We need a robot that drills anchor holes down into concrete floors on its own. Crews fitting out data halls drill these by the thousand, on their knees in the dust. Plan on 100 robots a year. The holes are 12 to 35 mm across and up to 320 mm deep, within 3 mm of plan and one degree of plumb, some only 250 mm from a wall. Crews keep their SDS-max bits: 18 mm shank, 90 mm of it in the chuck, 650 mm long, up to 3 kg. The biggest want 355 N of push. It has to notice when it hits rebar. Surveyors already set up sweeping infrared laser stations, so it takes its position from those and must see them all round.

The halls are tight: 900 mm doorways, 1.2 m aisles where it has to work across the aisle as it moves along, and cable trays 1.5 m above the slab. Keep it under 220 kg. Slabs can be 10 mm out of flat under the machine, and there are 10 mm thresholds. 0.4 m/s between holes is enough. It gets craned between floors, and two people must be able to push a dead one clear.

No mains lead. Our chargers are 48 V. I want half an hour of non-stop drilling on a charge, with packs one person can swap, 12 kg at most each. Dust has to go through class M extraction, with room for 20 of the biggest holes before anyone empties it. People walk around these halls, so it must stop for them, keep them off the turning bit, and never drive over a slab edge.

## Design

## What the holes and the hall ask for

Three load cases size the machine: 355 N of thrust at the bit, a stuck bit being pulled out, and a wheel climbing a 10 mm threshold. Two distances shape it: a hole 250 mm from a wall, and a 1.2 m aisle.

Coordinates: y runs back from the front face and z up from the floor.

## Where the bit stands, and how the robot moves

| Choice | Taken | Alternative | Why it loses |
|---|---|---|---|
| Bit position | y = 86, ahead of the front axle at 135 | Midway between the axles, y = 400 | With the front scanner 95 mm ahead of the face, the nearest hole is 495 mm from a wall; now it is 181 mm |
| Drive | Four mecanum wheels | Two driven wheels and castors | Standing across the aisle, it cannot travel along it |
| | | Four steered wheels | Four more motors, and a swivel before each small correction |
| Feed | Ball screw, 5 mm lead | Toothed belt from the same motor | 1.27 N m on a 15.9 mm pulley radius gives 80 N |
| Hammer mount | Sprung float | Bolted to the carriage | The recoil of every 10 J blow goes through the screw and load cell |

The forward bit costs stability. With the mass centre midway between the axles, 175 × 9.81 × 265 / 579 = 786 N at the bit would unload the front wheels. The driver therefore limits downward force to 500 N.

## Four wheels on an uneven slab

Mecanum wheels steer properly only while all four bear. The rear pair sits on a rocker that swings 3 degrees each way on a 16 mm pin, against rubber buffers. That is 296 × tan 3° = 15.5 mm up or down at each rear wheel.

Each 180 mm wheel has eight polyurethane rollers at 45 degrees. The hub is a cup over the gearbox, which keeps the drive short inboard. A 400 W servo with a 50:1 gearbox gives 57 N m and 53 rpm, which is 0.50 m/s. A wheel carrying 600 N on a 10 mm step needs 600 × √(90² − 80²) = 25 N m.

## Pushing, pulling and floating the hammer

The hammer is bought whole: 48 V, 1,400 W, 10 J, with a slip clutch. Its carriage runs on four blocks and two size 20 rails, between 12 mm aluminium uprights.

| Item | Needed | Available |
|---|---|---|
| Feed motor and screw | 355 N down | 2π × 1.27 / 0.005 × 0.85 = 1,350 N, limited to 500 N down |
| Load cell | 4,000 N drive peak | 5,000 N |
| Rail blocks | 4,000 × 120 / 132 = 3.6 kN per pair at the drive's peak, from the screw's side offset | 17.8 kN each |
| Float pins, 160 mm apart | Pulling a stuck bit 89 mm ahead of them while the clutch slips: (4,000 × 89 / 224 + 80 / 0.16) / 2 = 1,045 N at the worst bush | 12 mm hardened shafts in two bushes each, bent to 1,045 × (77 + 11) / 170 = 541 MPa beside the float block, which the pull shifts 11 mm to the end of its float; a shaft grade that yields well above this has to be settled before release |

The motor hangs beside the screw and drives it by a 1:1 belt. On top, its 150 mm length would add to the tower.

Four springs give 81,500 × 3.5⁴ / (8 × 17.5³ × 10) = 28.5 N/mm each, 114 together. Thrust of 355 N takes 3.1 mm of the 8 mm float. The springs are fitted 11 mm short of free, so none goes loose. Polyurethane sleeves end the float.

The tip starts 94 mm above the slab and the feed goes down 460 mm. The lower limit switch stops it about 4 mm sooner, which leaves 362 mm, or 359 mm under thrust.

## Keeping the bit on its mark and the dust off the floor

A hardened bush guides the bit just above the slab, with one bush for each bit size. Its holder and the dust hood are fixed to two 16 mm rods, which slide in bushes on the mast. The carriage lifts them 78 mm for driving; drilling lets them sink by their own weight, with 12 mm in hand for a dip. This saves an actuator, but grit on the rods could hold the hood up and let dust out. A feeler on the hood must find the slab before the hammer may start. Its switch, and a lead that follows the hood through 100 mm of travel, have to be worked out.

Dust goes through bent pipes, a stretch hose and a suction hose to a bought class M extractor with a 15 l bag, on the rear deck.

## Making 100 a year

This volume suits laser, brake, router, mill and lathe. The roof cap needs a forming tool of its own, and the louvres need punch tools.

| Pieces | Material | Process | What it asks of the shape |
|---|---|---|---|
| Chassis, rocker | S235, 2 to 4 mm | Laser, fold, weld, powder coat | Mast and pivot holes finished after welding |
| Wheel plates, cradle cheeks | S355, 3 and 4 mm | Laser, fold | Relief slots beside the wheel lugs |
| Tower, covers | 5052-H32, mostly 2 mm | Laser or turret punch, fold | Clinch nuts where sheet is too thin to tap |
| Uprights, mast head, carriage plates | 6061-T6, 12 mm | Routed, edge holes in jigs | Flat profiles |
| Clamps, blocks, guide holder | 6061-T6 | Milled in a vise | Block shapes that a vise can grip |
| Hubs, dust hood | 6061-T6 | Turned, then milled | Round bodies |
| Guide bush; pivot pin | O1; C45 | Turned, hardened, ground | Plain diameters |
| Dust pipes; shroud | 6061-T6 tube | Bent; sawn | Straight ends for hose cuffs |
| Roof cap | Acrylic | Vacuum-formed | Leaning walls |
| Door box, cable anchors | ASA | Printed | Flat side on the bed |

Motors, rails, screw, hammer, extractor, rollers, batteries and electronics are bought, except for one input and output board.

## Power, stops and the moving cable

Two 48 V, 21 Ah packs of 10 kg slide in behind side hatches. The robot stays switched on during a swap, fed by the other pack. Drilling pauses, because a scanner or camera sees the person at the hatch. Drilling draws 46 A at 48 V, but 50 A once the packs sag to 44 V, which leaves the 50 A main fuse nothing in hand; its size, and that of the pack fuses and leads, have to be worked out.

Two laser scanners and a 3D camera watch for people. A coded switch guards the door. Stops remove motor torque and drop two contactors in series. Ten lamp pods look for the floor about 200 mm out from the panels they stand on.

The hammer and load-cell cables hang in a braided loop of 72 mm radius behind the carriage.

## Building it and getting back in

1. Weld, drill and coat the chassis; fit the wheels.
2. Build the mast complete on the bench, then shim it plumb on the chassis.
3. Fit hood, hoses, electronics and most harnesses.
4. Fit covers, tower, door and extractor, then packs and bit.

The roof lifts off for the belt, feed motor and receiver. With hatch and hinge post removed, a rear wheel slides straight off.

## Check against the brief

The model that follows still lacks the hood's feeler, the levelling feet, the higher feed, the third scanner, the wheels' safe speed limit, the spreader frame, fuses sized for drilling and a settled grade for the float pins. No robot is released without them.

| Target | Verdict |
|---|---|
| 100 a year | Met by the chosen processes |
| 12 to 35 mm holes | Met: the brush opening is 40 mm; each size needs its bush |
| 320 mm deep | Met: 359 mm under thrust, of which a dip and the lift of the levelling feet may take 39 mm |
| SDS-max bits, 650 mm, 3 kg | The chuck takes them, but changing them is missed on the worst slab and to be tested elsewhere: a 650 mm bit has only about 5 mm to spare between chuck and slab as it goes in, and a high spot of 10 mm leaves it 5 mm short. The feed must reach 20 mm higher, without lifting the hood any further; the taller mast, its longer rails and screw, and the hood's lift have to be worked out |
| 355 N thrust | Met: 500 N limit |
| 3 mm of plan | To be tested |
| 1° of plumb | Missed on the worst slab: 10 mm over the 530 mm between the axles tilts it 1.08°, and the robot measures tilt but cannot level itself. It needs motorised levelling feet that also wind up by hand, or a dead robot stays standing on them; their place, their stroke, the hood's extra drop and their weight, with 21 kg left for all the changes, have to be worked out |
| 250 mm from a wall | Met at 181 mm, only for the wall it faces. With the hole 250 mm from it, the front scanner stands 69 mm off the wall, so the controller switches the scanners to fields that end short of it and drives toward it at 0.1 m/s at most; whether these fields still catch a foot is to be tested. The wheel drivers cannot yet hold this speed safely, as the feed driver can hold its own; drivers that do, and their signal from the safety controller, have to be worked out |
| Rebar | Load cell fitted; detection to be tested |
| Laser stations all round | Receiver at the top; reception to be tested |
| 900 mm door | Met: 779 mm over scanner and lamps, and 2 × 400 = 800 mm with the third scanner |
| 1.2 m aisle | Met: 1,026 mm long; it measures about 1,230 mm from front scanner to far extractor corner, so it cannot turn round there. The scanners use the short fields toward the aisle's sides and full ones along it |
| 1.5 m height | Met: 1,304 mm, and 1,324 mm with the higher feed |
| 220 kg | Budget 175 kg; the pieces and wiring add up to about 199 kg before the changes; to be weighed with them |
| 10 mm out of flat | Met: 15.5 mm each way at each rear wheel, and the hood has 12 mm in hand for a dip of 10 mm. With 8 mm its brush would hang 2 mm above the dip, and the feeler would bar the hammer |
| 10 mm threshold | Torque suffices; grip to be tested |
| 0.4 m/s | Met: 0.50 m/s |
| Craning | Any two eyes carry 400 kg, but they sit below the mass centre, so a spreader frame comes with each robot. It has plumb legs and its hook at least 600 mm above it, or the load could still turn over |
| Pushing a dead robot | Brakes have release levers; reach and effort to be tested |
| 48 V, half an hour | Met by calculation: 42 Ah / 46 A = 55 min to empty, once the main and pack fuses are sized to carry it |
| 12 kg packs | Met: 10 kg |
| Class M, 20 holes | Class M extractor; 0.31 l a hole, bulked 1.7 times, gives 28 holes; pick-up at the brush to be tested |
| People and the bit | Missed beside the right flank, to be tested elsewhere. A foot can reach under the door, so the scanners must stop the hammer. At 200 mm height the side camera misses a strip up to 75 mm from the right flank, 140 mm under the stop button. A third scanner, at the front right corner, must cover that strip; its bracket, its lead and its inputs on the safety controller have to be worked out |
| Slab edges | Sensors fitted; a stop is estimated at 90 mm, to be tested |

design.py (build123d, millimetres) builds the pieces and their assembly, and ends with product, the parts list, where each made piece names the folder of its shop programs. Its other words: bodies: what moves as one, the first standing still; joins: how the copies of a body hold; joints: a tree, each at 0 in the pose drawn; stops: copies that meet at the end of a range; couples: gears, screws, belts and cables; followers: pushed along until they touch; rolls: how it runs on the floor; springs: their two ends; order: each copy with the way it comes from, and how far; show: about six seconds of the product at work; along: threaded on before the wire is fixed; digs: goes into the ground; yearly: how many are made in a year; spec: the ratings, loads, sizes and flows of such a product; drives: what moves each axis; tools: tool points with their payload; unit: two parts of one bought reducer or screw; harnesses: wires and cables with their ends, holds and runs, cut to length. Part 1 of 6:

FILE: design.py
"""Autonomous floor-drilling robot: mecanum base, feed slide with a rotary hammer, dust extraction.

x points right as one faces the door, y to the rear, z up; the front face is y = 0.
Frame plates and covers have their origin on the floor under the middle of the front face, and are
drawn for the right side; the left ones are their mirror images.
"""
import math
from contextlib import contextmanager
from typing import NamedTuple

from build123d import *


RIGHT, LEFT, REAR, FRONT, UP, DOWN = (1, 0, 0), (-1, 0, 0), (0, 1, 0), (0, -1, 0), (0, 0, 1), (0, 0, -1)
CUT = Mode.SUBTRACT

# ---------------------------------------------------------------- sizes: skin
SKIN = 2
HALF_W = 360
SILL_Z, BOTTOM_Z, SEAM_Z, LIP_Z, WAIST_Z = 30, 44, 213, 335, 370
KNEE_X, DECK_Z = 283, 424
SHOULDER_X, SHOULDER_Z, SHOULDER_IN = 256, 730, 200
CORNER_Y, BAY_Y, LEDGE_Y, REAR_WALL_Y, TAIL_Y = 275, 540, 745, 760, 815
SEAM, LEDGE_T, LEDGE_W = 2, 1, 86
ARCH_Z = 127
FENDER_Z, FENDER_LOW = 228, 150
REAR_FOLD_Y, REAR_WALL_X = 632, 232  # rear wall
TOWER_X, TOWER_SIDE_Y, TOWER_Y, TOWER_Z, TOWER_CHAMFER = 207, 235, 400, 1282, 30
TOWER_REAR_X = TOWER_X - (TOWER_Y - TOWER_SIDE_Y) * math.tan(math.radians(TOWER_CHAMFER))
EAVE_Z, RIDGE_X, RIDGE_Z = 750, 105, 802
CAP_W, CAP_L, CAP_H, CAP_Y, CAP_WALL, CAP_BOND = 190, 140, 22, 318, 2.5, 0.1
REBATE_X, REBATE_Y, REBATE_Z, OPENING_X, OPENING_Z = 166, 20, 1086, 134, 1066
LINTEL_Y = REBATE_Y - 4  # the hammer's mode dial passes 5 behind the lintel's lip
DOOR_X, DOOR_Z, DOOR_DEPTH, DOOR_OPEN = 162, (52, 1082), 13, 116
DOOR_PIVOT, DOOR_HINGE_Z, LEAF_H, LEAF_GAP, HINGE_PIN, STOP_PIN, STOP_R = (-152, -9), (235, 940), 28, 1.6, 6, 8, 20
KNUCKLE_R, DOOR_STOP, DOUBLER_X, DOUBLER_Z = 6.5, 118, (-110, -74), (-42, -18)
DOWEL_TIGHT, BUSH_TIGHT = 0.03, 0.04  # undersize reamers for dowels; bushes are s7 outside
WINDOW_W, WINDOW_Z, WINDOW_LAP, PANE_T, FRAME_T = 108, (210, 912), 18, 4, 4
DOOR_PLATE_Z, DOOR_PLATE_H, DOOR_PLATE_X, DOOR_PLATE_T = (98, 1036), 78, 156, 6
MAGNET_X, MAGNET, STRIKE_T = 138, (24, 8, 48), 2
HATCH_Z, HATCH_AXIS, HATCH_HINGE_Z, HATCH_OPEN = (62, 333), (364, 600), (139, 306), 110
ARCH_TOP, ARCH_FRONT, HINGE_POST_H = 184, 624, 86
LATCH_Y, LATCH_Z, LATCH_D, LATCH_FLATS = 334, 228, 16, 14
LAMP_Z, FRONT_LAMP_X, SIDE_LAMP_Y, LAMP_L, LAMP_PITCH, LEAD_HOLE = 352, 217, (196, 456, 700), 64, 46, 14
LAMP_CHIN = ((-17, 2), (-7, 19))  # its sensor looks 30 degrees outward, at the floor 200 beyond the skin; a stop takes 90
REAR_LAMP_X = 195
EYE_AT, SONAR_AT, SONAR_D = (274, 199), (239, 248), 30
REAR_EYE_AT, EYE_HOLE = (336, EYE_AT[1]), 21  # outside the extractor's rim; each collar passes its cover and seats on steel
STOP_BUTTON_AT, BEACON_AT, PANEL_HOLE = (425, 680), (232, 205), 22.3  # IEC 60947-5-1 panel hole
HANDLE_FEET, HANDLE_D, HANDLE_OUT, HANDLE_R, FOOT_D, FOOT_T = ((52, 1006), (131, 1234)), 16, 50, 24, 56, 3

# ---------------------------------------------------------------- sizes: chassis
PLATE, HEAVY = 3, 4
FRAME_X = HALF_W - SKIN - PLATE
TUNNEL_Y, TUNNEL_Z = (295, 565), (60, 270)
HORN_X, HORN_Z, HORN_LIP, SHIM_T = (138, 244), 189, 48, 1
BULKHEAD_X, SEAL_T, SEAL_BITE, FOAM_T, FILTER_MAT = 250, 15, (11, 2), 10, (70, 116)
SEAL_Y = TOWER_Y + PLATE / 2
EYE_BRACKET_X, EYE_BRACKET_H, APRON_Z, CLEAT_Y, STAY_TOP = 206, 40, 212, 310, 640
TAIL_HALF, ROCKER_HALF, ROCKER_TOP, PIVOT_Z, ROCKER_SWING = 64, 53, 180, 140, 3
PIVOT_D, PIVOT_BUSH_D, PIVOT_TUBE_D, PIVOT_TUBE_L = 16, 22, 32, 113
BUMPER_X, BUMPER_D, BUMPER_H = 215, 30, 30
BATTERY_X, BATTERY_Y, BATTERY_Z = (90, 305), (332, 542), (65, 245)
BATTERY_MID = sum(BATTERY_Y) / 2
TRAY_X, TRAY_FLARE, TRAY_WALL = (58, 316, FRAME_X - 1), 10, 30

# ---------------------------------------------------------------- sizes: wheels
WHEEL_R, WHEEL_X, AXLE_Y = 90, 302, (135, 665)
ROLLERS, ROLLER_CIRCLE, ROLLER_SLANT, ROLLER_END_R, ROLLER_SLEEVE, ROLLER_GAP = 8, 70, 45, 13.2, 10, 1
LUG_SPAN, LUG_W, WHEEL_PLATE_T, WHEEL_PLATE_R, WHEEL_DISC_T = 94, 14, 3, 84, 1  # all steel stays 4.5 inside the tread
LUG_FLARE, LUG_FLARE_L, LUG_RELIEF = 17, 12, 6  # each lug widens from its eye to its bend, beside a relief slot with a round end
HUB_D, HUB_L, HUB_SPIGOT, HUB_CIRCLE, HUB_CAP_D, HUB_CAP_L, HUB_CAP_FLOOR = 112, 88, 90, 102, 46, 22, 12
HUB_WAIST, HUB_FLANGE, HUB_CUP, DISC_SPIGOT, DISC_GAP = 92, 10, 84, 40, 3  # the hub is a cup over the gearbox, waisted for the rollers
DISC_Z = HUB_L / 2 + WHEEL_PLATE_T + DISC_GAP
HUB_DOWEL, HUB_DOWEL_L, HUB_DOWEL_AT = 4, 12, (-HUB_CIRCLE / 2, 0)  # it clocks each plate
SHAFT_D, SHAFT_L, KEY_W, KEY_L, KEYWAY_TO = 30, 31, 8, 28, 18.3  # DIN 6885 key seat
GEARBOX_D, GEARBOX_L, OUTPUT_D, OUTPUT_L = 80, 56, 68, 22  # the gear stages and the output bearing lie inside the wheel
GEARBOX_FLANGE, FLANGE_L, GEARBOX_CIRCLE, GEARBOX_SEAT = 90, 22, 100, 52  # its seat reaches so far below the axle
SERVO_W, SERVO_L, ENCODER_L, RELEASE_L, MOTOR_SOCKET_Z = 80, 126, 20, 4, -113  # the whole drive is 230 long without its shaft
MOTOR_X = HORN_X[1] - HEAVY
SHAFT_START = GEARBOX_L + OUTPUT_L + 2
SHAFT_END, KEY_MID, HUB_FLOOR = SHAFT_START + SHAFT_L, SHAFT_START + KEY_L / 2 + 1, MOTOR_X + SHAFT_START - WHEEL_X
ROCKER_X = MOTOR_X - 6  # the rear wheels need this room as the rocker swings
REAR_PLUG_X, REAR_PLUG_Y = ROCKER_X + MOTOR_SOCKET_Z, AXLE_Y[1] - 4

# ---------------------------------------------------------------- sizes: mast, feed and hammer
BIT_Y, BIT_D, BIT_TIP_Z, FLUTE_TOP_Z, FLUTE_LEAD = 86, 28, 94, 584, 60
SHANK_D, SHANK_IN = 18, 90  # SDS-max
CHUCK_Z, NECK_Z, NECK_D, CLAMP_Z, STRAP_Z = 655, 773, 76, (800, 816), 995
HAMMER_HALF, HAMMER_FRONT, HAMMER_BACK, HAMMER_ROUND, HAMMER_SEAM_Z, DIAL_Z = 50, 52, 215, 18, 916, 1062
GLAND_AT, GLAND_D, GLAND_H, GLAND_BORE = (-28, 1005), 20, 27, 9.5  # M20 x 1.5 in the hammer's back
TERMINAL_Y, TERMINAL_H, TERMINAL_DEPTH, LID_T = (160, 200), 28, 36, 3  # the hammer's terminal box
PAD_D, PAD_FREE, PAD_GAP = 12, 5, 4  # rubber pads under the hammer's motor and inside its strap
MAST_T, MAST_X, MAST_Y, MAST_TOP = 12, 148, (REBATE_Y, 200), 1223
MAST_OUT, MAST_FOOT = MAST_X + MAST_T, HORN_Z + SHIM_T
MAST_DOWEL, MAST_DOWEL_L, MAST_DOWEL_IN, FOOT_DOWEL_HOLE, FOOT_DOWEL_Y, HEAD_DOWEL_Y = 6, 20, 13, 6.2, 170, (55, 105)
TIE_Y, TIE_Z, DATUM = (163, 198), (371, 396), (20, 22)
GUSSET_X, GUSSET_Y, GUSSET_TOP = 232, 30, 700
RAIL_Y, RAIL_Z, RAIL_SEAT, RAIL_PITCH, GUIDE_H, BLOCK_SPREAD = 175, (410, 1125), 1, 60, 30, 66  # size 20 profile rail, 20 longer than the stroke at each end
FEED_RANGE, FLOAT, BRUSH_Z, HOOD_OVERTRAVEL = (-460, 5), 8, 78, 12
HOOD_DROP = BRUSH_Z + HOOD_OVERTRAVEL  # the brush follows the slab into a dip
CHEEK_OUT = MAST_X + RAIL_SEAT - GUIDE_H
CHEEK_IN, CHEEK_Y, CHEEK_Z = CHEEK_OUT - MAST_T, (150, 330), (881, 1109)
BACK_H, BUFFER_AT, BUFFER_D, BUFFER_H, BUFFER_STUD = 156, (116, RAIL_Y + 5), 25, 25, 18
BUFFER_SQUEEZE = 5
HOOD_RISE = FEED_RANGE[1] + BUFFER_SQUEEZE  # the buffers stop the carriage before the hood's collar meets the foot block
BUFFER_POST_Z = (CHEEK_Z[1] + FEED_RANGE[1] + BUFFER_H, MAST_TOP)
CRADLE_Z, CRADLE_Y, CRADLE_X, CRADLE_T, NOSE_Y = (888, 1102), (136, 210), 100, 10, 62
SADDLE_HALF, SADDLE_Y, SADDLE_DOWEL, SADDLE_DOWEL_IN, SADDLE_DOWELS = 27, (132, 156), 4, 7, [(9, 151), (-9, 151)]
FLOAT_AT, FLOAT_PIN, FLOAT_PIN_L, FLOAT_BLOCK_H, FLOAT_BLOCK_W, FLOAT_STOP = (80, RAIL_Y), 12, 254, 70, 40, 10
FLOAT_BACK, FLOAT_DOWEL_PITCH, FLOAT_DOWEL_IN = CHEEK_IN - SHIM_T - FLOAT_AT[0], 52, 10
FLOAT_BUSH_D, FLOAT_BUSH_L, FLOAT_BUSH_FLANGE = 14, 12, (20, 1)  # each pin's two bushes are 224 apart
SPRING_D, SPRING_WIRE, SPRING_COILS, SPRING_FREE = 21, 3.5, 10, 82
BUMP_D, BUMP_BORE, BUMP_SQUEEZE = 30, 23, 3  # polyurethane sleeves round the springs end the float; steel meets only when they are squeezed so far, at 2 kN
BUMP_L = (CRADLE_Z[1] - CRADLE_Z[0] - FLOAT_BLOCK_H) / 2 - HEAVY - FLOAT
CROSS_PIN = 5  # ISO 8752, through block and float pin
SPRING_L = (CRADLE_Z[1] - CRADLE_Z[0] - FLOAT_BLOCK_H) / 2 - FLOAT_BUSH_FLANGE[1]
SCREW_AT, SCREW_D, SCREW_LEAD, SCREW_Z, NUT_CIRCLE = (120, 111), 16, 5, (438, MAST_TOP - 16), 38
BRACKET_Z, CELL_D, CELL_H = (909, 925), 48, 25
BRACKET_LEG, LEG_X, LEG_Z, BRACKET_DOWEL_Z, BRACKET_DOWEL_IN = 12, (103, 137), (884, 980), (930, 958), 10
FOOT_BLOCK_Z, ROD_GUIDE_Z, BLOCK_T = 420, 196, 18
FEED_MOTOR_AT, PULLEY_TEETH, BELT_PITCH, BELT_W = (155, 231), 20, 5, 9
PULLEY_Z, ROTOR_Z = MAST_TOP + MAST_T + 1, MAST_TOP - 39.9
MOTOR_KEY, SCREW_KEY, PULLEY_KEY_Z = (14, 5, 3, 12), (10, 3, 1.8, 12), 9  # DIN 6885: shaft, key, depth of its seat and length
BELT_SPAN = math.dist(SCREW_AT, FEED_MOTOR_AT)
LIMIT_Z = (BRACKET_Z[1] + FEED_RANGE[1], BRACKET_Z[0] + FEED_RANGE[0])  # the switches see the nut bracket about 4 before each buffer
SENSOR_Y, SENSOR_PITCH, FLAT_SENSOR_T = 75, 44, 13
SENSOR_SOCKET, SWITCH_SOCKET = (-MAST_T - 2, 0, 0), (0, FLAT_SENSOR_T + MAST_T + 2, 0)  # they stand out through the uprights, where fingers reach the plugs' nuts
SENSOR_Z = {"Inclinometer": 325, "Bit gauge": 458, "Dust sensor": 628, "Bit camera": 702}  # the devices at the inner left
GUARD_X, GUARD_Z = (-MAST_OUT, -CHEEK_OUT - 4), (620, 726)

# ---------------------------------------------------------------- sizes: dust path
HOLDER_D, HOLDER_Z, GUIDE_D, HOOD_D, HOOD_BORE, HOOD_Z, HOOD_FLANGE = 92, (138, 158), 46, 58, 44, 86, 8
CUFF_D, CUFF_L, CUFF_GROOVE = 50, 6, (48, 3.15)
GUIDE_BORE, GUIDE_FIT = BIT_D + 1, GUIDE_D - 0.06
GUIDE_SCREW_TURN = -40  # its head sinks past the shut door's box with 5 to spare
ROD_AT, STEADY_AT, ROD_D, ROD_SEAT, ROD_TOP, COLLAR_D, COLLAR_H = (104, 62), (71, 118), 16, 10, 1070, 28, 12
ROD_FOOT, STEADY_TOP = HOLDER_Z[1] - ROD_SEAT, ROD_GUIDE_Z + BLOCK_T + HOOD_DROP + 4
BUSH_D, BUSH_L = 18, 15
CAN_D, CAN_WALL, CAN_Z, CAN_REACH, CAN_TURN = 120, 3, (150, TIE_Z[1]), 150, 15
CAN_AT = (-CAN_REACH * math.sin(math.radians(CAN_TURN)), BIT_Y + CAN_REACH * math.cos(math.radians(CAN_TURN)))
PIPE_D, PIPE_WALL, PIPE_Z, PIPE_R, PIPE_START, OUTLET_Z, OUTLET_PORT = 32, 1.5, 112, 64, 21, 348, 33.2
STRETCH_Z, HOSE_LAP = (200, 260), 22  # the stretch hose is 50 to 150 long between its cuffs
CLIP_Z, CLIP_WORM, CLIP_PORT = (STRETCH_Z[0] - HOSE_LAP / 2, STRETCH_Z[1] + HOSE_LAP / 2), 23, 20
HOSE_D, HOSE_AT, HOSE_Y, HOSE_HOLE, DECK_HOLE = 38, (256, 655), (298, 540), 45, 40
INLET_TOP, INLET_BRACKET_Y = DECK_Z + 42, 558
ELBOW_LEGS = {  # the level and the upright leg of each bent pipe, to the corner
    "Suction pipe": (CAN_REACH - PIPE_START, STRETCH_Z[0] - PIPE_Z),
    "Outlet elbow": (89, OUTLET_Z - STRETCH_Z[1]),
    "Inlet elbow": (HOSE_AT[1] - HOSE_Y[1] + HOSE_LAP, INLET_TOP - OUTLET_Z),
}
VAC_Y, VAC_FOOT_X, VAC_SEAM_Z, VAC_INLET_Z, VAC_TAIL = 730, 200, 552, 514, 36  # its rim reaches so much further to the rear
TURBINE_X, TURBINE_Z, TURBINE_EYE, BAG_SPIGOT = -160, 568, 60, 40

# ---------------------------------------------------------------- sizes: electrics
MOUNT_H = 15
PANEL_Y = TOWER_Y + PLATE + MOUNT_H
PANEL_X, PANEL_Z, PANEL_T = 200, (380, 745), 4
PANEL_FACE = PANEL_Y + PANEL_T
PANEL_MOUNTS = [(s * 188, z) for s in (1, -1) for z in (495, 733)]
UNITS = {  # width, height, depth, and the places (x, z) of its middle on the panel
    "Wheel driver": (100, 84, 36, [(135, 432), (-135, 432)]),
    "Feed driver": (90, 84, 36, [(60, 556)]),
    "Converter": (80, 70, 36, [(0, 432)]),
    "Safety controller": (130, 100, 36, [(98, 680)]),
    "Computer": (150, 100, 46, [(-70, 680)]),
}
EAR, EAR_T = 12, 3
BOARD_AT, BOARD, BOARD_T, BOARD_HOLES, BOARD_LIFT = (-100, 560), (180, 90), 1.6, [(u, v) for u in (-85, 0, 85) for v in (-40, 40)], 10
BOARD_PLUGS = {  # latching JST XA headers: the place on the board, and the net of each pin
    "J1": ((-74, -28), "+24V GND"),
    "J2": ((-62, 28), "CANH CANL GND"),
    "J3": ((64, -28), "CANH CANL GND"),
    "J4": ((-26, -28), "CANH CANL GND CANH CANL GND"),
    "J5": ((-58, -28), "+24V HAMMER +24V EXTRACTOR"),
    "J6": ((50, 28), "+24V GND CANH CANL +24V GND BIT +24V GND DUST +24V GND SONAR"),
    "J7": ((-30, 28), "+24V GREEN"),
    "J8": ((-76, 6), "+24V GND THRUST GND GND"),
}
BAR_X, BAR_Y, BAR_Z, BAR_W, BAR_PITCH = 160, 478, (494, 617), 16, 16
EXTRACTOR_SOCKET = (-VAC_FOOT_X, HOSE_AT[1] + 5 - VAC_Y, DECK_Z + 34)
PDU_X, PDU_Y, PDU_H = 80, (490, 555), 50
ISOLATOR_AT, AERIAL_AT = (-50, 340), (85, 505)
SCANNER_W, SCANNER_H, SCANNER_LEAD = 80, 95, (10, -40, 16)
SCANNER_OUT, SCANNER_TURN, SCANNER_LEG, SCANNER_GROMMET = 55, 45, (4, 46), 42  # the bracket's leg and the grommet lie so far inboard of the scanner
SCANNER_AT = {-1: (-HALF_W, -SCANNER_OUT, 244), 1: (266, TAIL_Y + SCANNER_OUT, 184)}  # front left and rear right
SCANNER_GROMMET_AT = {s: (s * x - SCANNER_GROMMET, z - SCANNER_LEAD[2]) for s, (x, _, z) in SCANNER_AT.items()}
FENDER_WAY, GABLE_WAY = (186, 745), (88, 432)
FLANK_EYE, FLANK_TILT, FLANK_CAMERA, FLANK_LEAD = (100, 1190), 36, (70, 80, 77), (-35, 26, -60)  # its lens (x, z) behind the tower, and its tilt outward from plumb
GROMMET_HOLE, GROMMET_BORE, LAMP_GROMMET_HOLE = 35, 28, 18
SERVO_WAY, BODY_WAY, MAST_WAY, FEED_WAY, DATA_WAY = (116, 296), (328, 312), (220, 640), (222, 558), (-214, 702)  # (x, z) in the bulkhead
WALL_GROMMETS = [(s, 105, LAMP_Z) for s in (1, -1)]  # side, way along the slant, z
LOOP_X, LOOP_Y, LOOP_Z = 72, 371, (930, 720)  # the hanging cable loop: its ends on the carriage and on the bulkhead
BULKHEAD_WAYS = [(s * x, z) for x, z in (SERVO_WAY, BODY_WAY, MAST_WAY) for s in (1, -1)] + [FEED_WAY, DATA_WAY, (LOOP_X, 768)]
PLUGS = {  # width and height of the socket's mouth; a height of 0 is a round one
    "XT90": (21.5, 10.5), "Powerpole": (16.3, 8.4), "Mega-Fit 2x1": (13.2, 7.8),
    "XT60": (16, 8.6), "XT30": (10.6, 5.6), "SB50": (36, 16.4), "RJ45": (14, 13.4), "M17": (21.4, 0), "M12": (15.4, 0), "M8": (11.4, 0), "SMA": (8.4, 0), "Deutsch 2": (11.4, 16.4),
    "JST PA 4": (10.4, 5.7), "JST XA 3": (10.2, 6.8), "Micro-Fit 2x1": (7.3, 4.4), **{f"Micro-Fit 2x{n}": (3 * n + 1.3, 7.3) for n in (2, 3, 5, 7, 10)},
}
PORTS = {  # the sockets in each unit's front: plug, and place from the middle
    "Wheel driver": {"power": ("XT60", 0, -22), "can right": ("JST XA 3", -25, 22), "can left": ("JST XA 3", 25, 22), "safety": ("Micro-Fit 2x2", 0, 4)},
    "Feed driver": {"power": ("Mega-Fit 2x1", -5, -25), "can": ("JST XA 3", -28, 0), "safety": ("Micro-Fit 2x3", 8, 8)},
    "Converter": {"in": ("XT30", 0, -22), "board": ("Micro-Fit 2x1", 27, 20), "computer": ("Micro-Fit 2x1", 9, 20), "safety": ("Micro-Fit 2x1", -9, 20)},
    "Safety controller": {
        "power": ("Micro-Fit 2x1", 10, -38), "contactors": ("Micro-Fit 2x3", -22, -38), "drives": ("Micro-Fit 2x7", 52, -14), "data": ("RJ45", 54, 6),
        "left pods": ("Micro-Fit 2x10", -10, -10), "right pods": ("Micro-Fit 2x10", -46, -10), "left scanner": ("Micro-Fit 2x3", -8, 8), "right scanner": ("Micro-Fit 2x3", -36, 8),
        "right stop": ("Micro-Fit 2x2", -56, 22), "left stop": ("Micro-Fit 2x2", 54, 26), "reset": ("Micro-Fit 2x1", 54, 40), "mast": ("Micro-Fit 2x5", -50, 40), "aerial": ("SMA", 4, 38),
    },
    "Computer": {"power": ("Micro-Fit 2x1", -62, -35), "can": ("JST XA 3", -30, -35), "safety": ("RJ45", -25, -6), "camera": ("RJ45", 55, 0), "receiver": ("RJ45", 55, 30), "aerial": ("SMA", 15, 38)},
    "Power unit": {"right": ("XT60", 62, -14), "left": ("XT60", -62, -14), "feed": ("Mega-Fit 2x1", 32, -14), "hammer": ("XT90", 62, 16), "extractor": ("Powerpole", -62, 16), "converter": ("XT30", 0, -14), "contactors": ("Micro-Fit 2x3", 30, 16), "control": ("Micro-Fit 2x2", -30, -14)},
}
EDGE_PORTS = {  # the sockets in the units' sides: plug, place, way out and row
    "Wheel driver": {"a": ("M17", (20, -42, 23), FRONT, RIGHT), "b": ("M17", (-20, -42, 23), FRONT, RIGHT)},
    "Feed driver": {"motor": ("M17", (-45, 22, 21), LEFT, REAR)},
    "Safety controller": {"flank": ("Micro-Fit 2x3", (10, 50, 18), REAR, RIGHT)},
    "Power unit": {"right battery": ("SB50", (30, -32.5, 30), FRONT, RIGHT), "left battery": ("SB50", (-30, -32.5, 30), FRONT, RIGHT), "isolator": ("SB50", (-50, 32.5, 25), REAR, RIGHT)},
}

PITCH = {3: 0.5, 4: 0.7, 5: 0.8, 6: 1, 8: 1.25, 10: 1.5, 12: 1.75}
CLEARANCE = {3: 3.4, 4: 4.5, 5: 5.5, 6: 6.6, 8: 9, 10: 11}
CAP_HEAD = {3: 5.5, 4: 7, 5: 8.5, 6: 10, 8: 13, 10: 16}
BUTTON_HEAD = {3: 5.7, 4: 7.6, 5: 9.5, 6: 10.5, 8: 14}
CLINCH = {3: (4.2, 6.3, 1.5), 4: (5.4, 7.9, 2), 5: (6.4, 8.7, 2), 6: (8.7, 11, 4)}  # hole, body and height of the self-clinching nuts


# ---------------------------------------------------------------- screw patterns
# Screws in metal are set with medium threadlocker; thumb screws have a nylon patch. Sheet thinner than its screw has clinch nuts.
class Screws(NamedTuple):
    """Like screws: the way they are driven, the thickness that they clamp and the points under their heads."""
    kind: str
    d: float
    length: float
    way: tuple
    grip: float
    at: list

    def side(self, s):
        """The pattern on the right (1) or mirrored to the left (-1)."""
        return self._replace(way=(s * self.way[0], *self.way[1:]), at=[(s * x, y, z) for x, y, z in self.at])


def about(middle, size):
    return middle - size / 2, middle + size / 2


def polar(r, degrees, about=(0, 0)):
    return about[0] + r * math.cos(math.radians(degrees)), about[1] + r * math.sin(math.radians(degrees))


def bolt_circle(d, z, about=(0, 0), count=4, start=45):
    return [(*polar(d / 2, start + k * 360 / count, about), z) for k in range(count)]


def shoulder_face(y, z):
    """The plane of the right shoulder's sloping side at (y, z): its z points out, its y up."""
    lean = (KNEE_X - SHOULDER_X) / (SHOULDER_Z - DECK_Z)
    return Plane((KNEE_X - lean * (z - DECK_Z), y, z), REAR, (1, 0, lean))


def wall_slant(s):
    """The plane of the rear wall's slanted face on side s: its x points along it from the back, its y up."""
    return Plane((s * REAR_WALL_X, REAR_WALL_Y, 0), (s, -1, 0), (-1, -s, 0))


PAIR = (1, -1)
MAST_MID = MAST_X + MAST_T / 2
CHEEK_MID = CHEEK_IN + MAST_T / 2
SCANNER_HUNG = Plane((0, 0, 0), (*polar(1, -SCANNER_TURN), 0), DOWN).location  # upside down and along its corner's diagonal: they scan 177 and 117 above the floor
FLANK_PLACE = Plane((FLANK_EYE[0], TOWER_Y + FLANK_CAMERA[1] / 2, FLANK_EYE[1]), RIGHT, DOWN).location * Rot(0, FLANK_TILT, 0)
GEARBOX_SCREWS = Screws("Button screw", 8, 16, DOWN, HEAVY, bolt_circle(GEARBOX_CIRCLE, HEAVY))
OUTER_PLATE_SCREWS = Screws("Button screw", 5, 12, DOWN, WHEEL_PLATE_T, bolt_circle(HUB_CIRCLE, HUB_L / 2 + WHEEL_PLATE_T))
INNER_PLATE_SCREWS = Screws("Button screw", 5, 12, UP, WHEEL_PLATE_T, bolt_circle(HUB_CIRCLE, -HUB_L / 2 - WHEEL_PLATE_T))
HUB_SCREW = Screws("Cap screw", 10, 35, DOWN, HUB_CAP_FLOOR + 2, [(0, 0, DISC_Z + WHEEL_DISC_T + HUB_CAP_FLOOR)])
ROLLER_AXLE = Screws("Cap screw", 6, 110, DOWN, LUG_SPAN + 2 * WHEEL_PLATE_T, [(0, 0, LUG_SPAN / 2 + WHEEL_PLATE_T)])
TRAY_SCREWS = Screws("Button screw", 5, 8, DOWN, SKIN + PLATE, [(72, BATTERY_MID + s * y, BATTERY_Z[0]) for y in (55, 90) for s in PAIR])
DOCK_SCREWS = Screws("Cap screw", 4, 16, DOWN, 6 + SKIN + PLATE, [(72, BATTERY_MID + s * 30, BATTERY_Z[0] + 6) for s in PAIR])
BATTERY_SCREW = Screws("Thumb screw", 6, 16, DOWN, 5 + SKIN + PLATE, [(325, BATTERY_MID + 40, BATTERY_Z[0] + 5)])
MAST_SCREWS = Screws("Cap screw", 6, 20, UP, HEAVY + SHIM_T, [(MAST_MID, y, HORN_Z - HEAVY) for y in (50, 75, 190)])
GUSSET_FOOT_SCREWS = Screws("Cap screw", 6, 20, UP, HEAVY + SHIM_T, [(x, GUSSET_Y, HORN_Z - HEAVY) for x in (190, 220)])
GUSSET_SCREWS = Screws("Cap screw", 6, 25, RIGHT, MAST_T, [(MAST_X, GUSSET_Y, z) for z in (250, 460, 670)])
HEAD_SCREWS = Screws("Cap screw", 6, 25, DOWN, MAST_T, [(MAST_MID, y, MAST_TOP + MAST_T) for y in (35, 75, 150)])
RAIL_SCREWS = Screws("Cap screw", 5, 20, RIGHT, 9, [(MAST_X + RAIL_SEAT - 9, RAIL_Y, sum(RAIL_Z) / 2 + (k + 0.5) * RAIL_PITCH) for k in range(-6, 6)])
TIE_SCREWS = Screws("Cap screw", 6, 25, LEFT, MAST_T, [(MAST_OUT, sum(TIE_Y) / 2 + s * 10, sum(TIE_Z) / 2) for s in PAIR])
DATUM_SCREW = Screws("Button screw", 4, 8, REAR, SKIN, [(0, TIE_Y[0] - SKIN, sum(TIE_Z) / 2)])
BUFFER_POST_SCREW = Screws("Cap screw", 6, 25, DOWN, MAST_T, [(*BUFFER_AT, MAST_TOP + MAST_T)])
BUFFER_STUDS = [Screws("Buffer", 6, BUFFER_STUD, way, 0, [(*BUFFER_AT, z)]) for way, z in ((DOWN, TIE_Z[1]), (UP, BUFFER_POST_Z[0]))]
BLOCK_SCREWS = Screws("Cap screw", 5, 12, RIGHT, 7, [(CHEEK_OUT - 7, RAIL_Y + u * 16, STRAP_Z + s * BLOCK_SPREAD + v * 18) for s in PAIR for u in PAIR for v in PAIR])
FLOAT_BLOCK_SCREWS = Screws("Cap screw", 5, 25, LEFT, MAST_T + SHIM_T, [(CHEEK_OUT, RAIL_Y + u * 13, STRAP_Z + v * 16) for u in PAIR for v in PAIR])
FLOAT_DOWELS = [(RAIL_Y, z) for z in about(STRAP_Z, FLOAT_DOWEL_PITCH)]
BACK_SCREWS = Screws("Cap screw", 6, 25, FRONT, MAST_T, [(CHEEK_MID, CHEEK_Y[1] + MAST_T, STRAP_Z + k * 45) for k in (-1, 0, 1)])
BRACKET_SCREWS = Screws("Hex screw", 6, 25, REAR, BRACKET_LEG, [(CHEEK_MID, CHEEK_Y[0] - BRACKET_LEG, z) for z in (LEG_Z[0] + 11, LEG_Z[1] - 11)])
BRACKET_DOWELS = [(CHEEK_MID, z) for z in BRACKET_DOWEL_Z]
CELL_SCREWS = Screws("Cap screw", 5, 25, UP, BRACKET_Z[1] - BRACKET_Z[0], bolt_circle(NUT_CIRCLE, BRACKET_Z[0], SCREW_AT))
NUT_SCREWS = Screws("Cap screw", 5, 20, DOWN, 10, bolt_circle(NUT_CIRCLE, BRACKET_Z[1] + CELL_H + 10, SCREW_AT))
HOUSING_SCREWS = Screws("Cap screw", 5, 16, DOWN, 6, bolt_circle(42, MAST_TOP + 6, SCREW_AT))
FEED_MOTOR_SCREWS = Screws("Cap screw", 5, 16, DOWN, 6, bolt_circle(70, MAST_TOP + 6, FEED_MOTOR_AT))  # 60 mm servo flange
FOOT_BLOCK_SCREWS = Screws("Cap screw", 6, 25, LEFT, MAST_T, [(MAST_OUT, y, FOOT_BLOCK_Z + BLOCK_T / 2) for y in (58, 84)])
ROD_GUIDE_SCREWS = Screws("Cap screw", 6, 25, LEFT, MAST_T, [(MAST_OUT, y, ROD_GUIDE_Z + BLOCK_T / 2) for y in (62, 92, 122)])
FLOAT_CAP_SCREWS = Screws("Hex screw", 5, 40, DOWN, CRADLE_T + HEAVY, [(FLOAT_AT[0], RAIL_Y + s * 25, CRADLE_Z[1] + CRADLE_T) for s in PAIR])  # fully threaded, and long enough to draw the springs up from free
CRADLE_SCREWS = Screws("Cap screw", 5, 16, UP, CRADLE_T + HEAVY, [(HAMMER_HALF + 21, RAIL_Y + s * 25, CRADLE_Z[0] - CRADLE_T) for s in PAIR])
SADDLE_SCREWS = Screws("Button screw", 8, 25, DOWN, CRADLE_T - 2, [(k * 18, SADDLE_Y[0] + 9, CRADLE_Z[0] - 2) for k in (-1, 0, 1)])  # set to 10 kN; the feed's peak pull prises each with 6.2
CLAMP_SCREWS = Screws("Cap screw", 6, 25, REAR, 14, [(s * 49, BIT_Y - 13, sum(CLAMP_Z) / 2) for s in PAIR])
STRAP_SCREW = Screws("Button screw", 5, 10, REAR, SKIN + HEAVY, [(72, NOSE_Y - SKIN, STRAP_Z)])
LID_SCREWS = Screws("Button screw", 4, 10, RIGHT, LID_T, [(1 - HAMMER_HALF - LID_T, y, GLAND_AT[1] + s * 19) for s, y in zip(PAIR, TERMINAL_Y)])
SHIELD_SCREWS = Screws("Button screw", 4, 10, REAR, SKIN, [(x, CRADLE_Y[0] - SKIN, CRADLE_Z[0] - CRADLE_T / 2) for x in (59, 82)])
HOOD_SCREWS = Screws("Cap screw", 5, 30, DOWN, HOLDER_Z[1] - HOLDER_Z[0], bolt_circle(72, HOLDER_Z[1], (0, BIT_Y), 3, 30 + CAN_TURN))
ROD_SCREW, STEADY_SCREW = (Screws("Cap screw", 8, 25, UP, ROD_FOOT - HOLDER_Z[0], [(*at, HOLDER_Z[0])]) for at in (ROD_AT, STEADY_AT))
GUIDE_SCREW = Screws("Thumb screw", 6, 30, (*polar(1, GUIDE_SCREW_TURN + 180), 0), 2, [(*polar(GUIDE_FIT / 2 + 30, GUIDE_SCREW_TURN, (0, BIT_Y)), sum(HOLDER_Z) / 2)])
SHROUD_SCREWS = Screws("Button screw", 5, 12, DOWN, HEAVY, [(CAN_AT[0] + s * 52, TIE_Y[0] + 12, TIE_Z[1] + HEAVY) for s in PAIR])
INLET_SCREWS = Screws("Button screw", 5, 10, DOWN, HEAVY + PLATE, [(HOSE_AT[0] + s * 27, INLET_BRACKET_Y - 19, TUNNEL_Z[1] + PLATE + HEAVY) for s in PAIR])
SENSOR_SCREWS = {name: Screws("Cap screw", 4, 20, RIGHT, MAST_T, [(-MAST_OUT, SENSOR_Y, z + s * SENSOR_PITCH / 2) for s in PAIR]) for name, z in SENSOR_Z.items()}
REST_SCREWS = Screws("Cap screw", 4, 20, RIGHT, MAST_T, [(-MAST_OUT, 48, z) for z in (541, 559)])
SHELF_SCREWS = Screws("Button screw", 4, 10, LEFT, SKIN, [(SKIN - MAST_X, y, 245) for y in (60, 100)])
GUARD_SCREWS = Screws("Button screw", 4, 10, FRONT, SKIN, [(-MAST_MID, MAST_Y[1] + SKIN, z) for z in about(sum(GUARD_Z) / 2, 80)])
RECEIVER_SCREWS = Screws("Cap screw", 5, 20, UP, MAST_T, bolt_circle(56, MAST_TOP, (0, CAP_Y), 3, 90))
LOWER_STUDS = Screws("Dome screw", 6, 12, REAR, SKIN + HEAVY, [(x, 0, z) for x in (205, 229) for z in (54, 80)])
UPPER_STUDS = Screws("Dome screw", 6, 12, REAR, SKIN + HEAVY, [(x, 0, z) for x in (209, 233) for z in (227, 258)])
CORNER_SCREWS = Screws("Cover screw", 5, 10, REAR, SKIN + HEAVY, [(x, 0, 201) for x in (206, 330)])
ARCH_SCREWS = Screws("Cover screw", 5, 8, LEFT, SKIN + PLATE, [(HALF_W, 266, 150), (HALF_W, 16, 197)])
VENT_SCREWS = Screws("Cover screw", 5, 10, REAR, SKIN + HEAVY, [(x, 0, 224) for x in (178, 340)])
SILL_SCREWS = Screws("Cover screw", 5, 8, LEFT, SKIN + PLATE, [(HALF_W, y, 46) for y in (295, 520)])
FENDER_SCREWS = Screws("Cover screw", 5, 8, LEFT, SKIN + PLATE, [(HALF_W, 795, 195)])
SHOULDER_SCREWS = Screws("Cover screw", 5, 10, tuple(-shoulder_face(0, 0).z_dir), SKIN + HEAVY, [tuple(shoulder_face(246, z).origin) for z in (448, 624)])
CLEAT_SCREWS = SHOULDER_SCREWS._replace(length=8, grip=2 * SKIN, at=[tuple(shoulder_face(CLEAT_Y, z).origin) for _, _, z in SHOULDER_SCREWS.at])
SHOULDER_FRONT_SCREW = Screws("Cover screw", 5, 10, REAR, SKIN + HEAVY, [(182, 0, 386)])
GABLE_SCREWS = Screws("Cover screw", 5, 8, DOWN, 2 * SKIN, [(221, y, SHOULDER_Z + SKIN) for y in (290, 510)])
BAY_SCREWS = Screws("Cover screw", 5, 8, FRONT, 2 * SKIN, [tuple(shoulder_face(BAY_Y + SKIN, z).from_local_coords((0, 0, -15))) for z in (470, 690)])
FRONT_LAMP_SCREWS = Screws("Cap screw", 3, 12, REAR, 8, [(FRONT_LAMP_X + s * LAMP_PITCH / 2, -6, LAMP_Z) for s in PAIR])
SIDE_LAMP_SCREWS = Screws("Cap screw", 3, 12, LEFT, 8, [(HALF_W + 6, y + s * LAMP_PITCH / 2, LAMP_Z) for y in SIDE_LAMP_Y for s in PAIR])
REAR_LAMP_SCREWS = Screws("Cap screw", 3, 12, FRONT, 8, [(REAR_LAMP_X + s * LAMP_PITCH / 2, REAR_WALL_Y + 6, LAMP_Z) for s in PAIR])
HATCH_SCREWS = Screws("Cover screw", 4, 10, LEFT, 6, [(HATCH_AXIS[0], HATCH_AXIS[1] - 14, z + s * 14) for z in HATCH_HINGE_Z for s in PAIR])
LOW_HINGE_SCREWS, TOP_HINGE_SCREWS = (Screws("Cover screw", 4, 12, LEFT, 6 + PLATE, [(HATCH_AXIS[0], HATCH_AXIS[1] + 14, z + s * 14) for s in PAIR]) for z in HATCH_HINGE_Z)
HINGE_POST_SCREWS = Screws("Button screw", 5, 8, REAR, 2 * PLATE, [(338, TUNNEL_Y[1] - PLATE, HATCH_HINGE_Z[0] + s * 20) for s in PAIR])
CAM_SCREW = Screws("Button screw", 4, 10, UP, 3, [(0, 0, -11.2)])
POSTS = Screws("Tower post", 5, 8, LEFT, 0, [(MAST_OUT, 116, 745)] + [(MAST_OUT, y, z - 19) for y, z in HANDLE_FEET])
TOWER_SCREW = Screws("Button screw", 5, 8, LEFT, SKIN, [(TOWER_X, *POSTS.at[0][1:])])
HANDLE_LOW_SCREWS = Screws("Cover screw", 5, 12, LEFT, FOOT_T + SKIN, [(TOWER_X + FOOT_T, y, z - 19) for y, z in HANDLE_FEET])
HANDLE_TOP_SCREWS = Screws("Cover screw", 5, 12, LEFT, FOOT_T + SKIN, [(TOWER_X + FOOT_T, y, z + 19) for y, z in HANDLE_FEET])
ROOF_POSTS = Screws("Tower post", 5, 8, DOWN, 0, [(s * x, y, MAST_TOP + MAST_T) for s in PAIR for x, y in ((130, 38), (52, 234))])
ROOF_SCREWS = Screws("Button screw", 5, 8, DOWN, SKIN, [(x, y, TOWER_Z) for x, y, _ in ROOF_POSTS.at])
JAMB_LEAF_SCREWS = Screws("Cap screw", 5, 35, LEFT, 26, [(26 - MAST_X, 39, z - LEAF_H / 2 + s * 7) for z in DOOR_HINGE_Z for s in PAIR])
DOOR_LEAF_SCREWS = Screws("Cover screw", 5, 12, REAR, SKIN, [(x, 0, z + LEAF_GAP + LEAF_H / 2) for z in DOOR_HINGE_Z for x in (-120, -88)])
WINDOW_SCREWS = Screws("Cover screw", 4, 10, REAR, SKIN + PANE_T, [(s * (WINDOW_W + WINDOW_LAP) / 2, 0, sum(WINDOW_Z) / 2 + k * 175) for s in PAIR for k in range(-2, 3)])
MAGNET_SCREWS = Screws("Cover screw", 4, 12, REAR, SKIN + DOOR_PLATE_T, [(s * MAGNET_X, 0, z + v * 14) for z in DOOR_PLATE_Z for s in PAIR for v in PAIR])
DOOR_PLATE_SCREWS = Screws("Button screw", 3, 8, FRONT, DOOR_PLATE_T, [(s * x, SKIN + DOOR_PLATE_T, DOOR_PLATE_Z[1] + z) for s in PAIR for x, z in ((103, 22), (103, 0), (103, -22), (62, 22), (62, -22))])
DOOR_BOX_SCREWS = Screws("Cap screw", 3, 20, FRONT, 15, [(u * 92, SKIN + DOOR_PLATE_T + 15, DOOR_PLATE_Z[0] + v * 18) for u in PAIR for v in PAIR])
KNOB_SCREW = Screws("Cover screw", 5, 8, FRONT, SKIN, [(112, SKIN, 800)])
JAMB_SCREWS = Screws("Button screw", 4, 10, REAR, SKIN, [(MAST_MID, REBATE_Y - SKIN, z) for z in (300, 620)])
DOOR_SWITCH_SCREWS = Screws("Cap screw", 3, 20, RIGHT, FLAT_SENSOR_T, [(MAST_X - FLAT_SENSOR_T, 30, DOOR_PLATE_Z[1] + s * 12) for s in PAIR])
VAC_CRADLE_SCREWS = Screws("Cover screw", 5, 8, DOWN, 2 * SKIN, [(VAC_FOOT_X + 17, y, DECK_Z + SKIN) for y in (700, 784)])
VAC_SCREW = Screws("Thumb screw", 6, 12, LEFT, SKIN, [(VAC_FOOT_X + SKIN, 742, DECK_Z + 26)])
SCANNER_SCREWS = Screws("Button screw", 5, 12, UP, HEAVY, [(0, v * 20, -HEAVY) for v in PAIR])
FLANK_SCREWS = Screws("Button screw", 5, 8, FRONT, SKIN, [(u, FLANK_CAMERA[1] / 2 + SKIN, v) for u in (-20, 20) for v in (-25, -60)])
SCANNER_BRACKET_SCREWS = {s: Screws("Cap screw", 5, 16, (0, -s, 0), 2 * HEAVY + SKIN, [(x - s * u, y - s * (SCANNER_OUT - HEAVY), z + 22) for u in about(sum(SCANNER_LEG) / 2, 22)]) for s, (x, y, z) in SCANNER_AT.items()}
PDU_SCREWS = Screws("Button screw", 5, 10, DOWN, EAR_T + PLATE, [(s * (PDU_X + EAR / 2), sum(PDU_Y) / 2, TUNNEL_Z[1] + PLATE + EAR_T) for s in PAIR])
UNIT_SCREWS = Screws("Cap screw", 4, 8, FRONT, EAR_T, [(x + s * (w + EAR) / 2, PANEL_FACE + EAR_T, z) for w, _, _, places in UNITS.values() for x, z in places for s in PAIR])
BAR_SCREWS = Screws("Button screw", 4, 8, FRONT, SKIN, [(s * (BAR_X + 10), PANEL_FACE + SKIN, z) for z in BAR_Z for s in PAIR])
LOOP_SCREWS = Screws("Cap screw", 4, 16, FRONT, 6, [(s * 17 - LOOP_X, CHEEK_Y[1] + MAST_T + 6, LOOP_Z[0]) for s in PAIR]), Screws("Cap screw", 4, 12, REAR, 6 + PLATE, [(s * 17 + LOOP_X, TOWER_Y - 6, LOOP_Z[1]) for s in PAIR])
BOARD_POSTS = Screws("Board post", 3, 6, FRONT, 0, [(BOARD_AT[0] - u, PANEL_FACE, BOARD_AT[1] + v) for u, v in BOARD_HOLES])
BOARD_SCREWS = Screws("Cap screw", 3, 6, FRONT, BOARD_T, [(x, y + BOARD_LIFT + BOARD_T, z) for x, y, z in BOARD_POSTS.at])


# ---------------------------------------------------------------- features
def across(axis, at):
    """The sketch plane across an axis. Its coordinates are (y, z), (x, z) or (x, y)."""
    if isinstance(axis, Plane):
        return axis.offset(at)
    return {"x": Plane.YZ.offset(at), "y": Plane.XZ.offset(-at), "z": Plane.XY.offset(at)}[axis]


def outline(corners):
    """A sketch through corners (u, v), or (u, v, radius) where they are rounded."""
    points, turns = [Vector(*c[:2]) for c in corners], []
    for k, (corner, p) in enumerate(zip(corners, points)):
        if len(corner) == 2 or not corner[2]:
            turns.append([p])
            continue
        back, on = (points[k - 1] - p).normalized(), (points[(k + 1) % len(points)] - p).normalized()
        half, r = math.acos(back.dot(on)) / 2, corner[2]
        turns.append([p + back * (r / math.tan(half)), p + (back + on).normalized() * (r / math.sin(half) - r), p + on * (r / math.tan(half))])
    with BuildSketch(mode=Mode.PRIVATE) as sketch:
        with BuildLine():
            for k, turn in enumerate(turns):
                if (turns[k - 1][-1] - turn[0]).length > 1e-6:
                    Line(turns[k - 1][-1], turn[0])
                if len(turn) == 3:
                    ThreePointArc(*turn)
        make_face()
    return sketch.sketch


def rectangle(u, v, r=0):
    return [(u[0], v[0], r), (u[1], v[0], r), (u[1], v[1], r), (u[0], v[1], r)]


def symmetric(half):
    """Corners of the right half, followed by their mirror images."""
    return half + [(-u, *rest) for u, *rest in reversed(half)]


def prism(axis, span, corners, mode=Mode.ADD):
    """Extrudes an outline along an axis, from span[0] to span[1]."""
    extrude(across(axis, sum(span) / 2) * outline(corners), amount=abs(span[1] - span[0]) / 2, both=True, mode=mode)


def block(x, y, z, mode=Mode.ADD):
    with Locations(tuple(sum(span) / 2 for span in (x, y, z))):
        Box(*(abs(b - a) for a, b in (x, y, z)), mode=mode)


def boss(axis, span, d, *centres, mode=Mode.ADD):
    with Locations(across(axis, sum(span) / 2)), Locations(*(centres or [(0, 0)])):
        Cylinder(d / 2, abs(span[1] - span[0]), mode=mode)


def bore(axis, span, d, *centres):
    boss(axis, span, d, *centres, mode=CUT)


def seat(span, d, centre=(0, 0), lead=0.5):
    """An upright bore that fits something, with a lead-in at its top."""
    bore("z", span, d, centre)
    with Locations((*centre, span[1] - lead / 2)):
        Cone(d / 2, d / 2 + lead, lead, mode=CUT)


def turned(corners, mode=Mode.ADD):
    """Revolves a half section (radius, z) about z."""
    revolve(Plane.XZ * outline(corners), Axis.Z, mode=mode)


def hexagon(span, flats, mode=Mode.ADD):
    prism("z", span, [polar(flats / math.sqrt(3), 60 * k) for k in range(6)], mode)


def tapered(rows, y=0, mode=Mode.ADD):
    """Lofts rounded rectangles (z, width, length, radius) that are centred on (0, y)."""
    loft([across("z", z) * outline(rectangle(about(0, w), about(y, l), r)) for z, w, l, r in rows], ruled=True, mode=mode)


def folded(axis, span, path, t=SKIN):
    """Sheet folded along a path and extruded. The metal lies left of the path. The inner radius is the usual one, or a corner's third number."""
    points = [Vector(*p[:2]) for p in path]
    ways = [(b - a).normalized() for a, b in zip(points, points[1:])]
    near, far = [], []
    for corner, p, a, b in zip(path, points, ways[:1] + ways, ways + ways[-1:]):
        turn, r = a.cross(b).Z, corner[2] if len(corner) == 3 else t if t < 3 else 1.25 * t
        radii = (0, 0) if abs(turn) < 1e-9 else (r + t, r) if turn > 0 else (r, r + t)
        q = p + Vector(-a.Y - b.Y, a.X + b.X) * (t / (1 + a.dot(b)))
        near.append((p.X, p.Y, radii[0]))
        far.append((q.X, q.Y, radii[1]))
    prism(axis, span, near + far[::-1])


def louvres(size, faces):
    """Punched louvres (length, width, height) that open downward, each on a plane of the outer face."""
    l, w, h = size
    hood = Solid.make_wedge(l, h, w, h, w, l - h, w, Plane((-l / 2, w / 2, 0), RIGHT, FRONT))
    add([face * hood for face in faces])
    add([face.offset(-SKIN) * hood for face in faces], mode=CUT)


def along_screws(screws, d, start, end, frame=Location()):
    with Locations(*[frame * Plane(p, z_dir=screws.way).offset((start + end) / 2).location for p in screws.at]):
        Cylinder(d / 2, end - start, mode=CUT)


def clear(*patterns, sunk=0, frame=Location()):
    """Clearance holes; with sunk, counterbores that reach so far above the heads' seats."""
    for screws in patterns:
        along_screws(screws, CLEARANCE[screws.d], 0, screws.grip, frame)
        if sunk:
            along_screws(screws, (BUTTON_HEAD if screws.kind == "Button screw" else CAP_HEAD)[screws.d] + 1, -sunk, 0, frame)


def tapped(*patterns, through=0, frame=Location()):
    """Tapped holes: the thread runs two pitches past the screw's tip, and the tap drill three more."""
    for screws in patterns:
        pitch = PITCH[screws.d]
        end = screws.grip + through if through else screws.length + 2 * pitch
        along_screws(screws, screws.d, screws.grip - 1, end, frame)
        if not through:
            along_screws(screws, screws.d - pitch, end, end + 3 * pitch, frame)


def clinched(*patterns):
    """Holes for self-clinching nuts."""
    for screws in patterns:
        along_screws(screws, CLINCH[screws.d][0], 0, screws.grip)


def left_hand(part):
    with BuildPart() as piece:
        add(part)
        mirror(about=Plane.YZ, mode=Mode.REPLACE)
    return piece.part

# ---------------------------------------------------------------- covers
CORNER_LOUVRES = (95, 18, 6), [Plane((266, 0, z), RIGHT, FRONT) for z in (284, 312)]
SHOULDER_LOUVRES = (60, 14, 5), [shoulder_face(425, 490 + 28 * k) for k in range(4)]
TOWER_LOUVRES = (84, 12, 4), [Plane((s * TOWER_X, 116, 768 + 30 * k), (0, s, 0), (s, 0, 0)) for s in PAIR for k in range(6)]
CORNER_PATH = [(REBATE_X, 0), (HALF_W, 0), (HALF_W, CORNER_Y)]
SIDE_SKIN = (HALF_W - SKIN, HALF_W)
TOWER_SEAM = polar(20, 90 + TOWER_CHAMFER, (TOWER_X, TOWER_SIDE_Y))
POST_Y = HATCH_AXIS[1] + SEAM


def make_lower_corner_right():
    with BuildPart() as cover:
        folded("z", (SILL_Z, SEAM_Z - 1), CORNER_PATH)
        prism("y", (0, 8), [(REBATE_X, SILL_Z), (REBATE_X, BOTTOM_Z), (272, BOTTOM_Z, 10), (310, 101, 20), (354, ARCH_Z), (HALF_W, ARCH_Z), (HALF_W, SILL_Z)], CUT)
        prism("x", SIDE_SKIN, [(8, SILL_Z), (8, ARCH_Z), (248, 205, 90), (258, SILL_Z)], CUT)  # wheel arch
        bore("y", (0, SKIN), EYE_HOLE, EYE_AT)
        clear(LOWER_STUDS, CORNER_SCREWS, ARCH_SCREWS)
    return cover.part


def make_lower_corner_left():
    return left_hand(make_lower_corner_right())


def vented_corner(sonar):
    with BuildPart() as cover:
        folded("z", (SEAM_Z + 1, WAIST_Z - 2), CORNER_PATH)
        louvres(*CORNER_LOUVRES)
        bore("y", (0, SKIN), LEAD_HOLE, (FRONT_LAMP_X, LAMP_Z))
        bore("x", SIDE_SKIN, LEAD_HOLE, (SIDE_LAMP_Y[0], LAMP_Z))
        clear(VENT_SCREWS, FRONT_LAMP_SCREWS, SIDE_LAMP_SCREWS)
        if sonar:
            bore("y", (0, SKIN), SONAR_D + 0.5, SONAR_AT)
            bore("y", (0, SKIN), LAMP_GROMMET_HOLE, SCANNER_GROMMET_AT[-1])
            clear(SCANNER_BRACKET_SCREWS[-1].side(-1))
        else:
            clear(UPPER_STUDS)
    return cover.part


def make_vented_corner_right():
    return vented_corner(sonar=False)


def make_vented_corner_left():
    return left_hand(vented_corner(sonar=True))


def make_shoulder_right():
    top = [(SHOULDER_X, SHOULDER_Z), (SHOULDER_IN, SHOULDER_Z)]
    hem, rear = shoulder_face(0, DECK_Z + 2).origin, shoulder_face(BAY_Y, DECK_Z)
    with BuildPart() as cover:
        folded("y", (SKIN, CORNER_Y), [(HALF_W, WAIST_Z), (KNEE_X, DECK_Z)] + top)
        folded("y", (CORNER_Y, BAY_Y - 2 * SKIN), [(hem.X, hem.Z)] + top)
        folded(Plane(rear.origin, rear.z_dir, rear.y_dir), (20, 290), [(0, -10), (0, 0), (-26, 0)])  # flange for the bay cover
        louvres(*SHOULDER_LOUVRES)
        prism(shoulder_face(36, 668), (-SKIN, 0), rectangle((-4, 4), (-48, 48), 4), CUT)  # vent slot
        bore(shoulder_face(*STOP_BUTTON_AT), (-SKIN, 0), PANEL_HOLE)
        bore("z", (SHOULDER_Z - SKIN, SHOULDER_Z), PANEL_HOLE, BEACON_AT)
        clear(SHOULDER_SCREWS, CLEAT_SCREWS)
        clinched(GABLE_SCREWS, BAY_SCREWS)
    return cover.part


def make_shoulder_left():
    return left_hand(make_shoulder_right())


def make_shoulder_front():
    with BuildPart() as cover:
        prism("y", (0, SKIN), [(REBATE_X, WAIST_Z - 1.5), (HALF_W, WAIST_Z - 1.5), (HALF_W, WAIST_Z), (KNEE_X, DECK_Z, SKIN), (SHOULDER_X, SHOULDER_Z, 2 * SKIN), (REBATE_X, SHOULDER_Z)])
        clear(SHOULDER_FRONT_SCREW)
    return cover.part


def make_deck():
    with BuildPart() as deck:
        folded("y", (CORNER_Y + SEAM, LEDGE_Y), symmetric([(HALF_W, LIP_Z), (HALF_W, WAIST_Z), (KNEE_X, DECK_Z)]))
        top = (DECK_Z - SKIN, DECK_Z)
        prism("z", top, symmetric([(270, LEDGE_Y), (235, TAIL_Y, 10)]))
        prism("z", top, rectangle((-262, 262), (CORNER_Y - 20, BAY_Y - 5), 10), CUT)
        bore("z", top, DECK_HOLE, *[(s * HOSE_AT[0], HOSE_AT[1]) for s in PAIR])  # for the extractor's inlet and its lead
        bore("x", (-HALF_W, HALF_W), LEAD_HOLE, *[(y, LAMP_Z) for y in SIDE_LAMP_Y[1:]])
        for s in PAIR:
            clear(SIDE_LAMP_SCREWS.side(s))
            clinched(VAC_CRADLE_SCREWS.side(s))
    return deck.part


def make_shoulder_cleat():
    low, top = (shoulder_face(0, z).offset(-SKIN).origin for z in (DECK_Z, STAY_TOP))
    with BuildPart() as cleat:
        folded("y", about(CLEAT_Y, 30), [(263, DECK_Z), (low.X, DECK_Z), (top.X, top.Z)])
        clinched(CLEAT_SCREWS)
    return cleat.part


LEDGE_SPANS = {"front": (2 * SKIN, CORNER_Y - 3), "rear": (CORNER_Y + SEAM + 3, LEDGE_Y - 3)}


def ledge_plate(end):
    """The bright scuff plate on a sloping ledge; it lies on z = 0."""
    front, rear = LEDGE_SPANS[end]
    with BuildPart() as plate:
        prism("z", (0, LEDGE_T), rectangle(about(0, rear - front), about(0, LEDGE_W), 2))
    return plate.part


def make_ledge_plate_front():
    return ledge_plate("front")


def make_ledge_plate_rear():
    return ledge_plate("rear")


def make_fender():
    with BuildPart() as fender:
        folded("y", (POST_Y, TAIL_Y - 2 * SKIN), symmetric([(HALF_W, FENDER_LOW), (HALF_W, FENDER_Z)]))
        folded("x", (4 - HALF_W, HALF_W - 4), [(TAIL_Y, FENDER_LOW), (TAIL_Y, FENDER_Z), (TAIL_Y - 20, FENDER_Z)])
        prism("x", (-HALF_W, HALF_W), [(POST_Y, 100), (POST_Y, ARCH_TOP), (712, ARCH_TOP, 40), (765, FENDER_LOW, 10), (TAIL_Y, FENDER_LOW), (TAIL_Y, 100)], CUT)  # wheel arches
        block((-HALF_W, HALF_W), (POST_Y, REAR_FOLD_Y - 2), (FENDER_Z - 2 * SKIN, FENDER_Z), CUT)
        prism("z", (FENDER_Z - SKIN, FENDER_Z), rectangle((-215, 215), (POST_Y - 20, 712), 10), CUT)  # the tail beam closes it
        bore("z", (FENDER_Z - SKIN, FENDER_Z), LAMP_GROMMET_HOLE, FENDER_WAY)
        bore("y", (TAIL_Y - SKIN, TAIL_Y), LAMP_GROMMET_HOLE, SCANNER_GROMMET_AT[1])
        clear(SCANNER_BRACKET_SCREWS[1])
        for s in PAIR:
            bore("y", (TAIL_Y - SKIN, TAIL_Y), EYE_HOLE, (s * REAR_EYE_AT[0], REAR_EYE_AT[1]))
            clear(FENDER_SCREWS.side(s))
    return fender.part


def make_rear_wall():
    with BuildPart() as wall:
        folded("z", (FENDER_Z, LIP_Z - 1), symmetric([(HALF_W, POST_Y), (HALF_W, REAR_FOLD_Y), (REAR_WALL_X, REAR_WALL_Y)]))
        folded("z", (LIP_Z - 1, DECK_Z - SKIN), symmetric([(REAR_WALL_X + 45, REAR_WALL_Y - 45), (REAR_WALL_X, REAR_WALL_Y)]))  # it carries the deck
        for s in PAIR:  # the slanted faces rise to the ledges
            prism(wall_slant(s), (0, s * SKIN), [(60, LIP_Z - 1), (170, LIP_Z - 1), (170, WAIST_Z), (66, DECK_Z - SKIN), (60, DECK_Z - SKIN)])
        for s, along, z in WALL_GROMMETS:
            bore(wall_slant(s), (0, s * SKIN), LAMP_GROMMET_HOLE, (along, z))
        back = (REAR_WALL_Y - SKIN, REAR_WALL_Y)
        bore("y", back, PANEL_HOLE, ISOLATOR_AT)
        block(about(ISOLATOR_AT[0], 3.2), back, (ISOLATOR_AT[1] - 13, ISOLATOR_AT[1]), CUT)  # IEC 60947-5-1 key notch
        for s in PAIR:
            bore("y", back, LEAD_HOLE, (s * REAR_LAMP_X, LAMP_Z))
            clear(TOP_HINGE_SCREWS.side(s))
            clinched(REAR_LAMP_SCREWS.side(s))
    return wall.part


def make_sill():
    with BuildPart() as sill:
        prism("x", SIDE_SKIN, [(CORNER_Y + SEAM, SILL_Z, 2), (540, SILL_Z, 10), (572, HATCH_Z[0] - 14, 2), (572, HATCH_Z[0] - SEAM, 2), (CORNER_Y + SEAM, HATCH_Z[0] - SEAM, 2)])
        clear(SILL_SCREWS)
    return sill.part
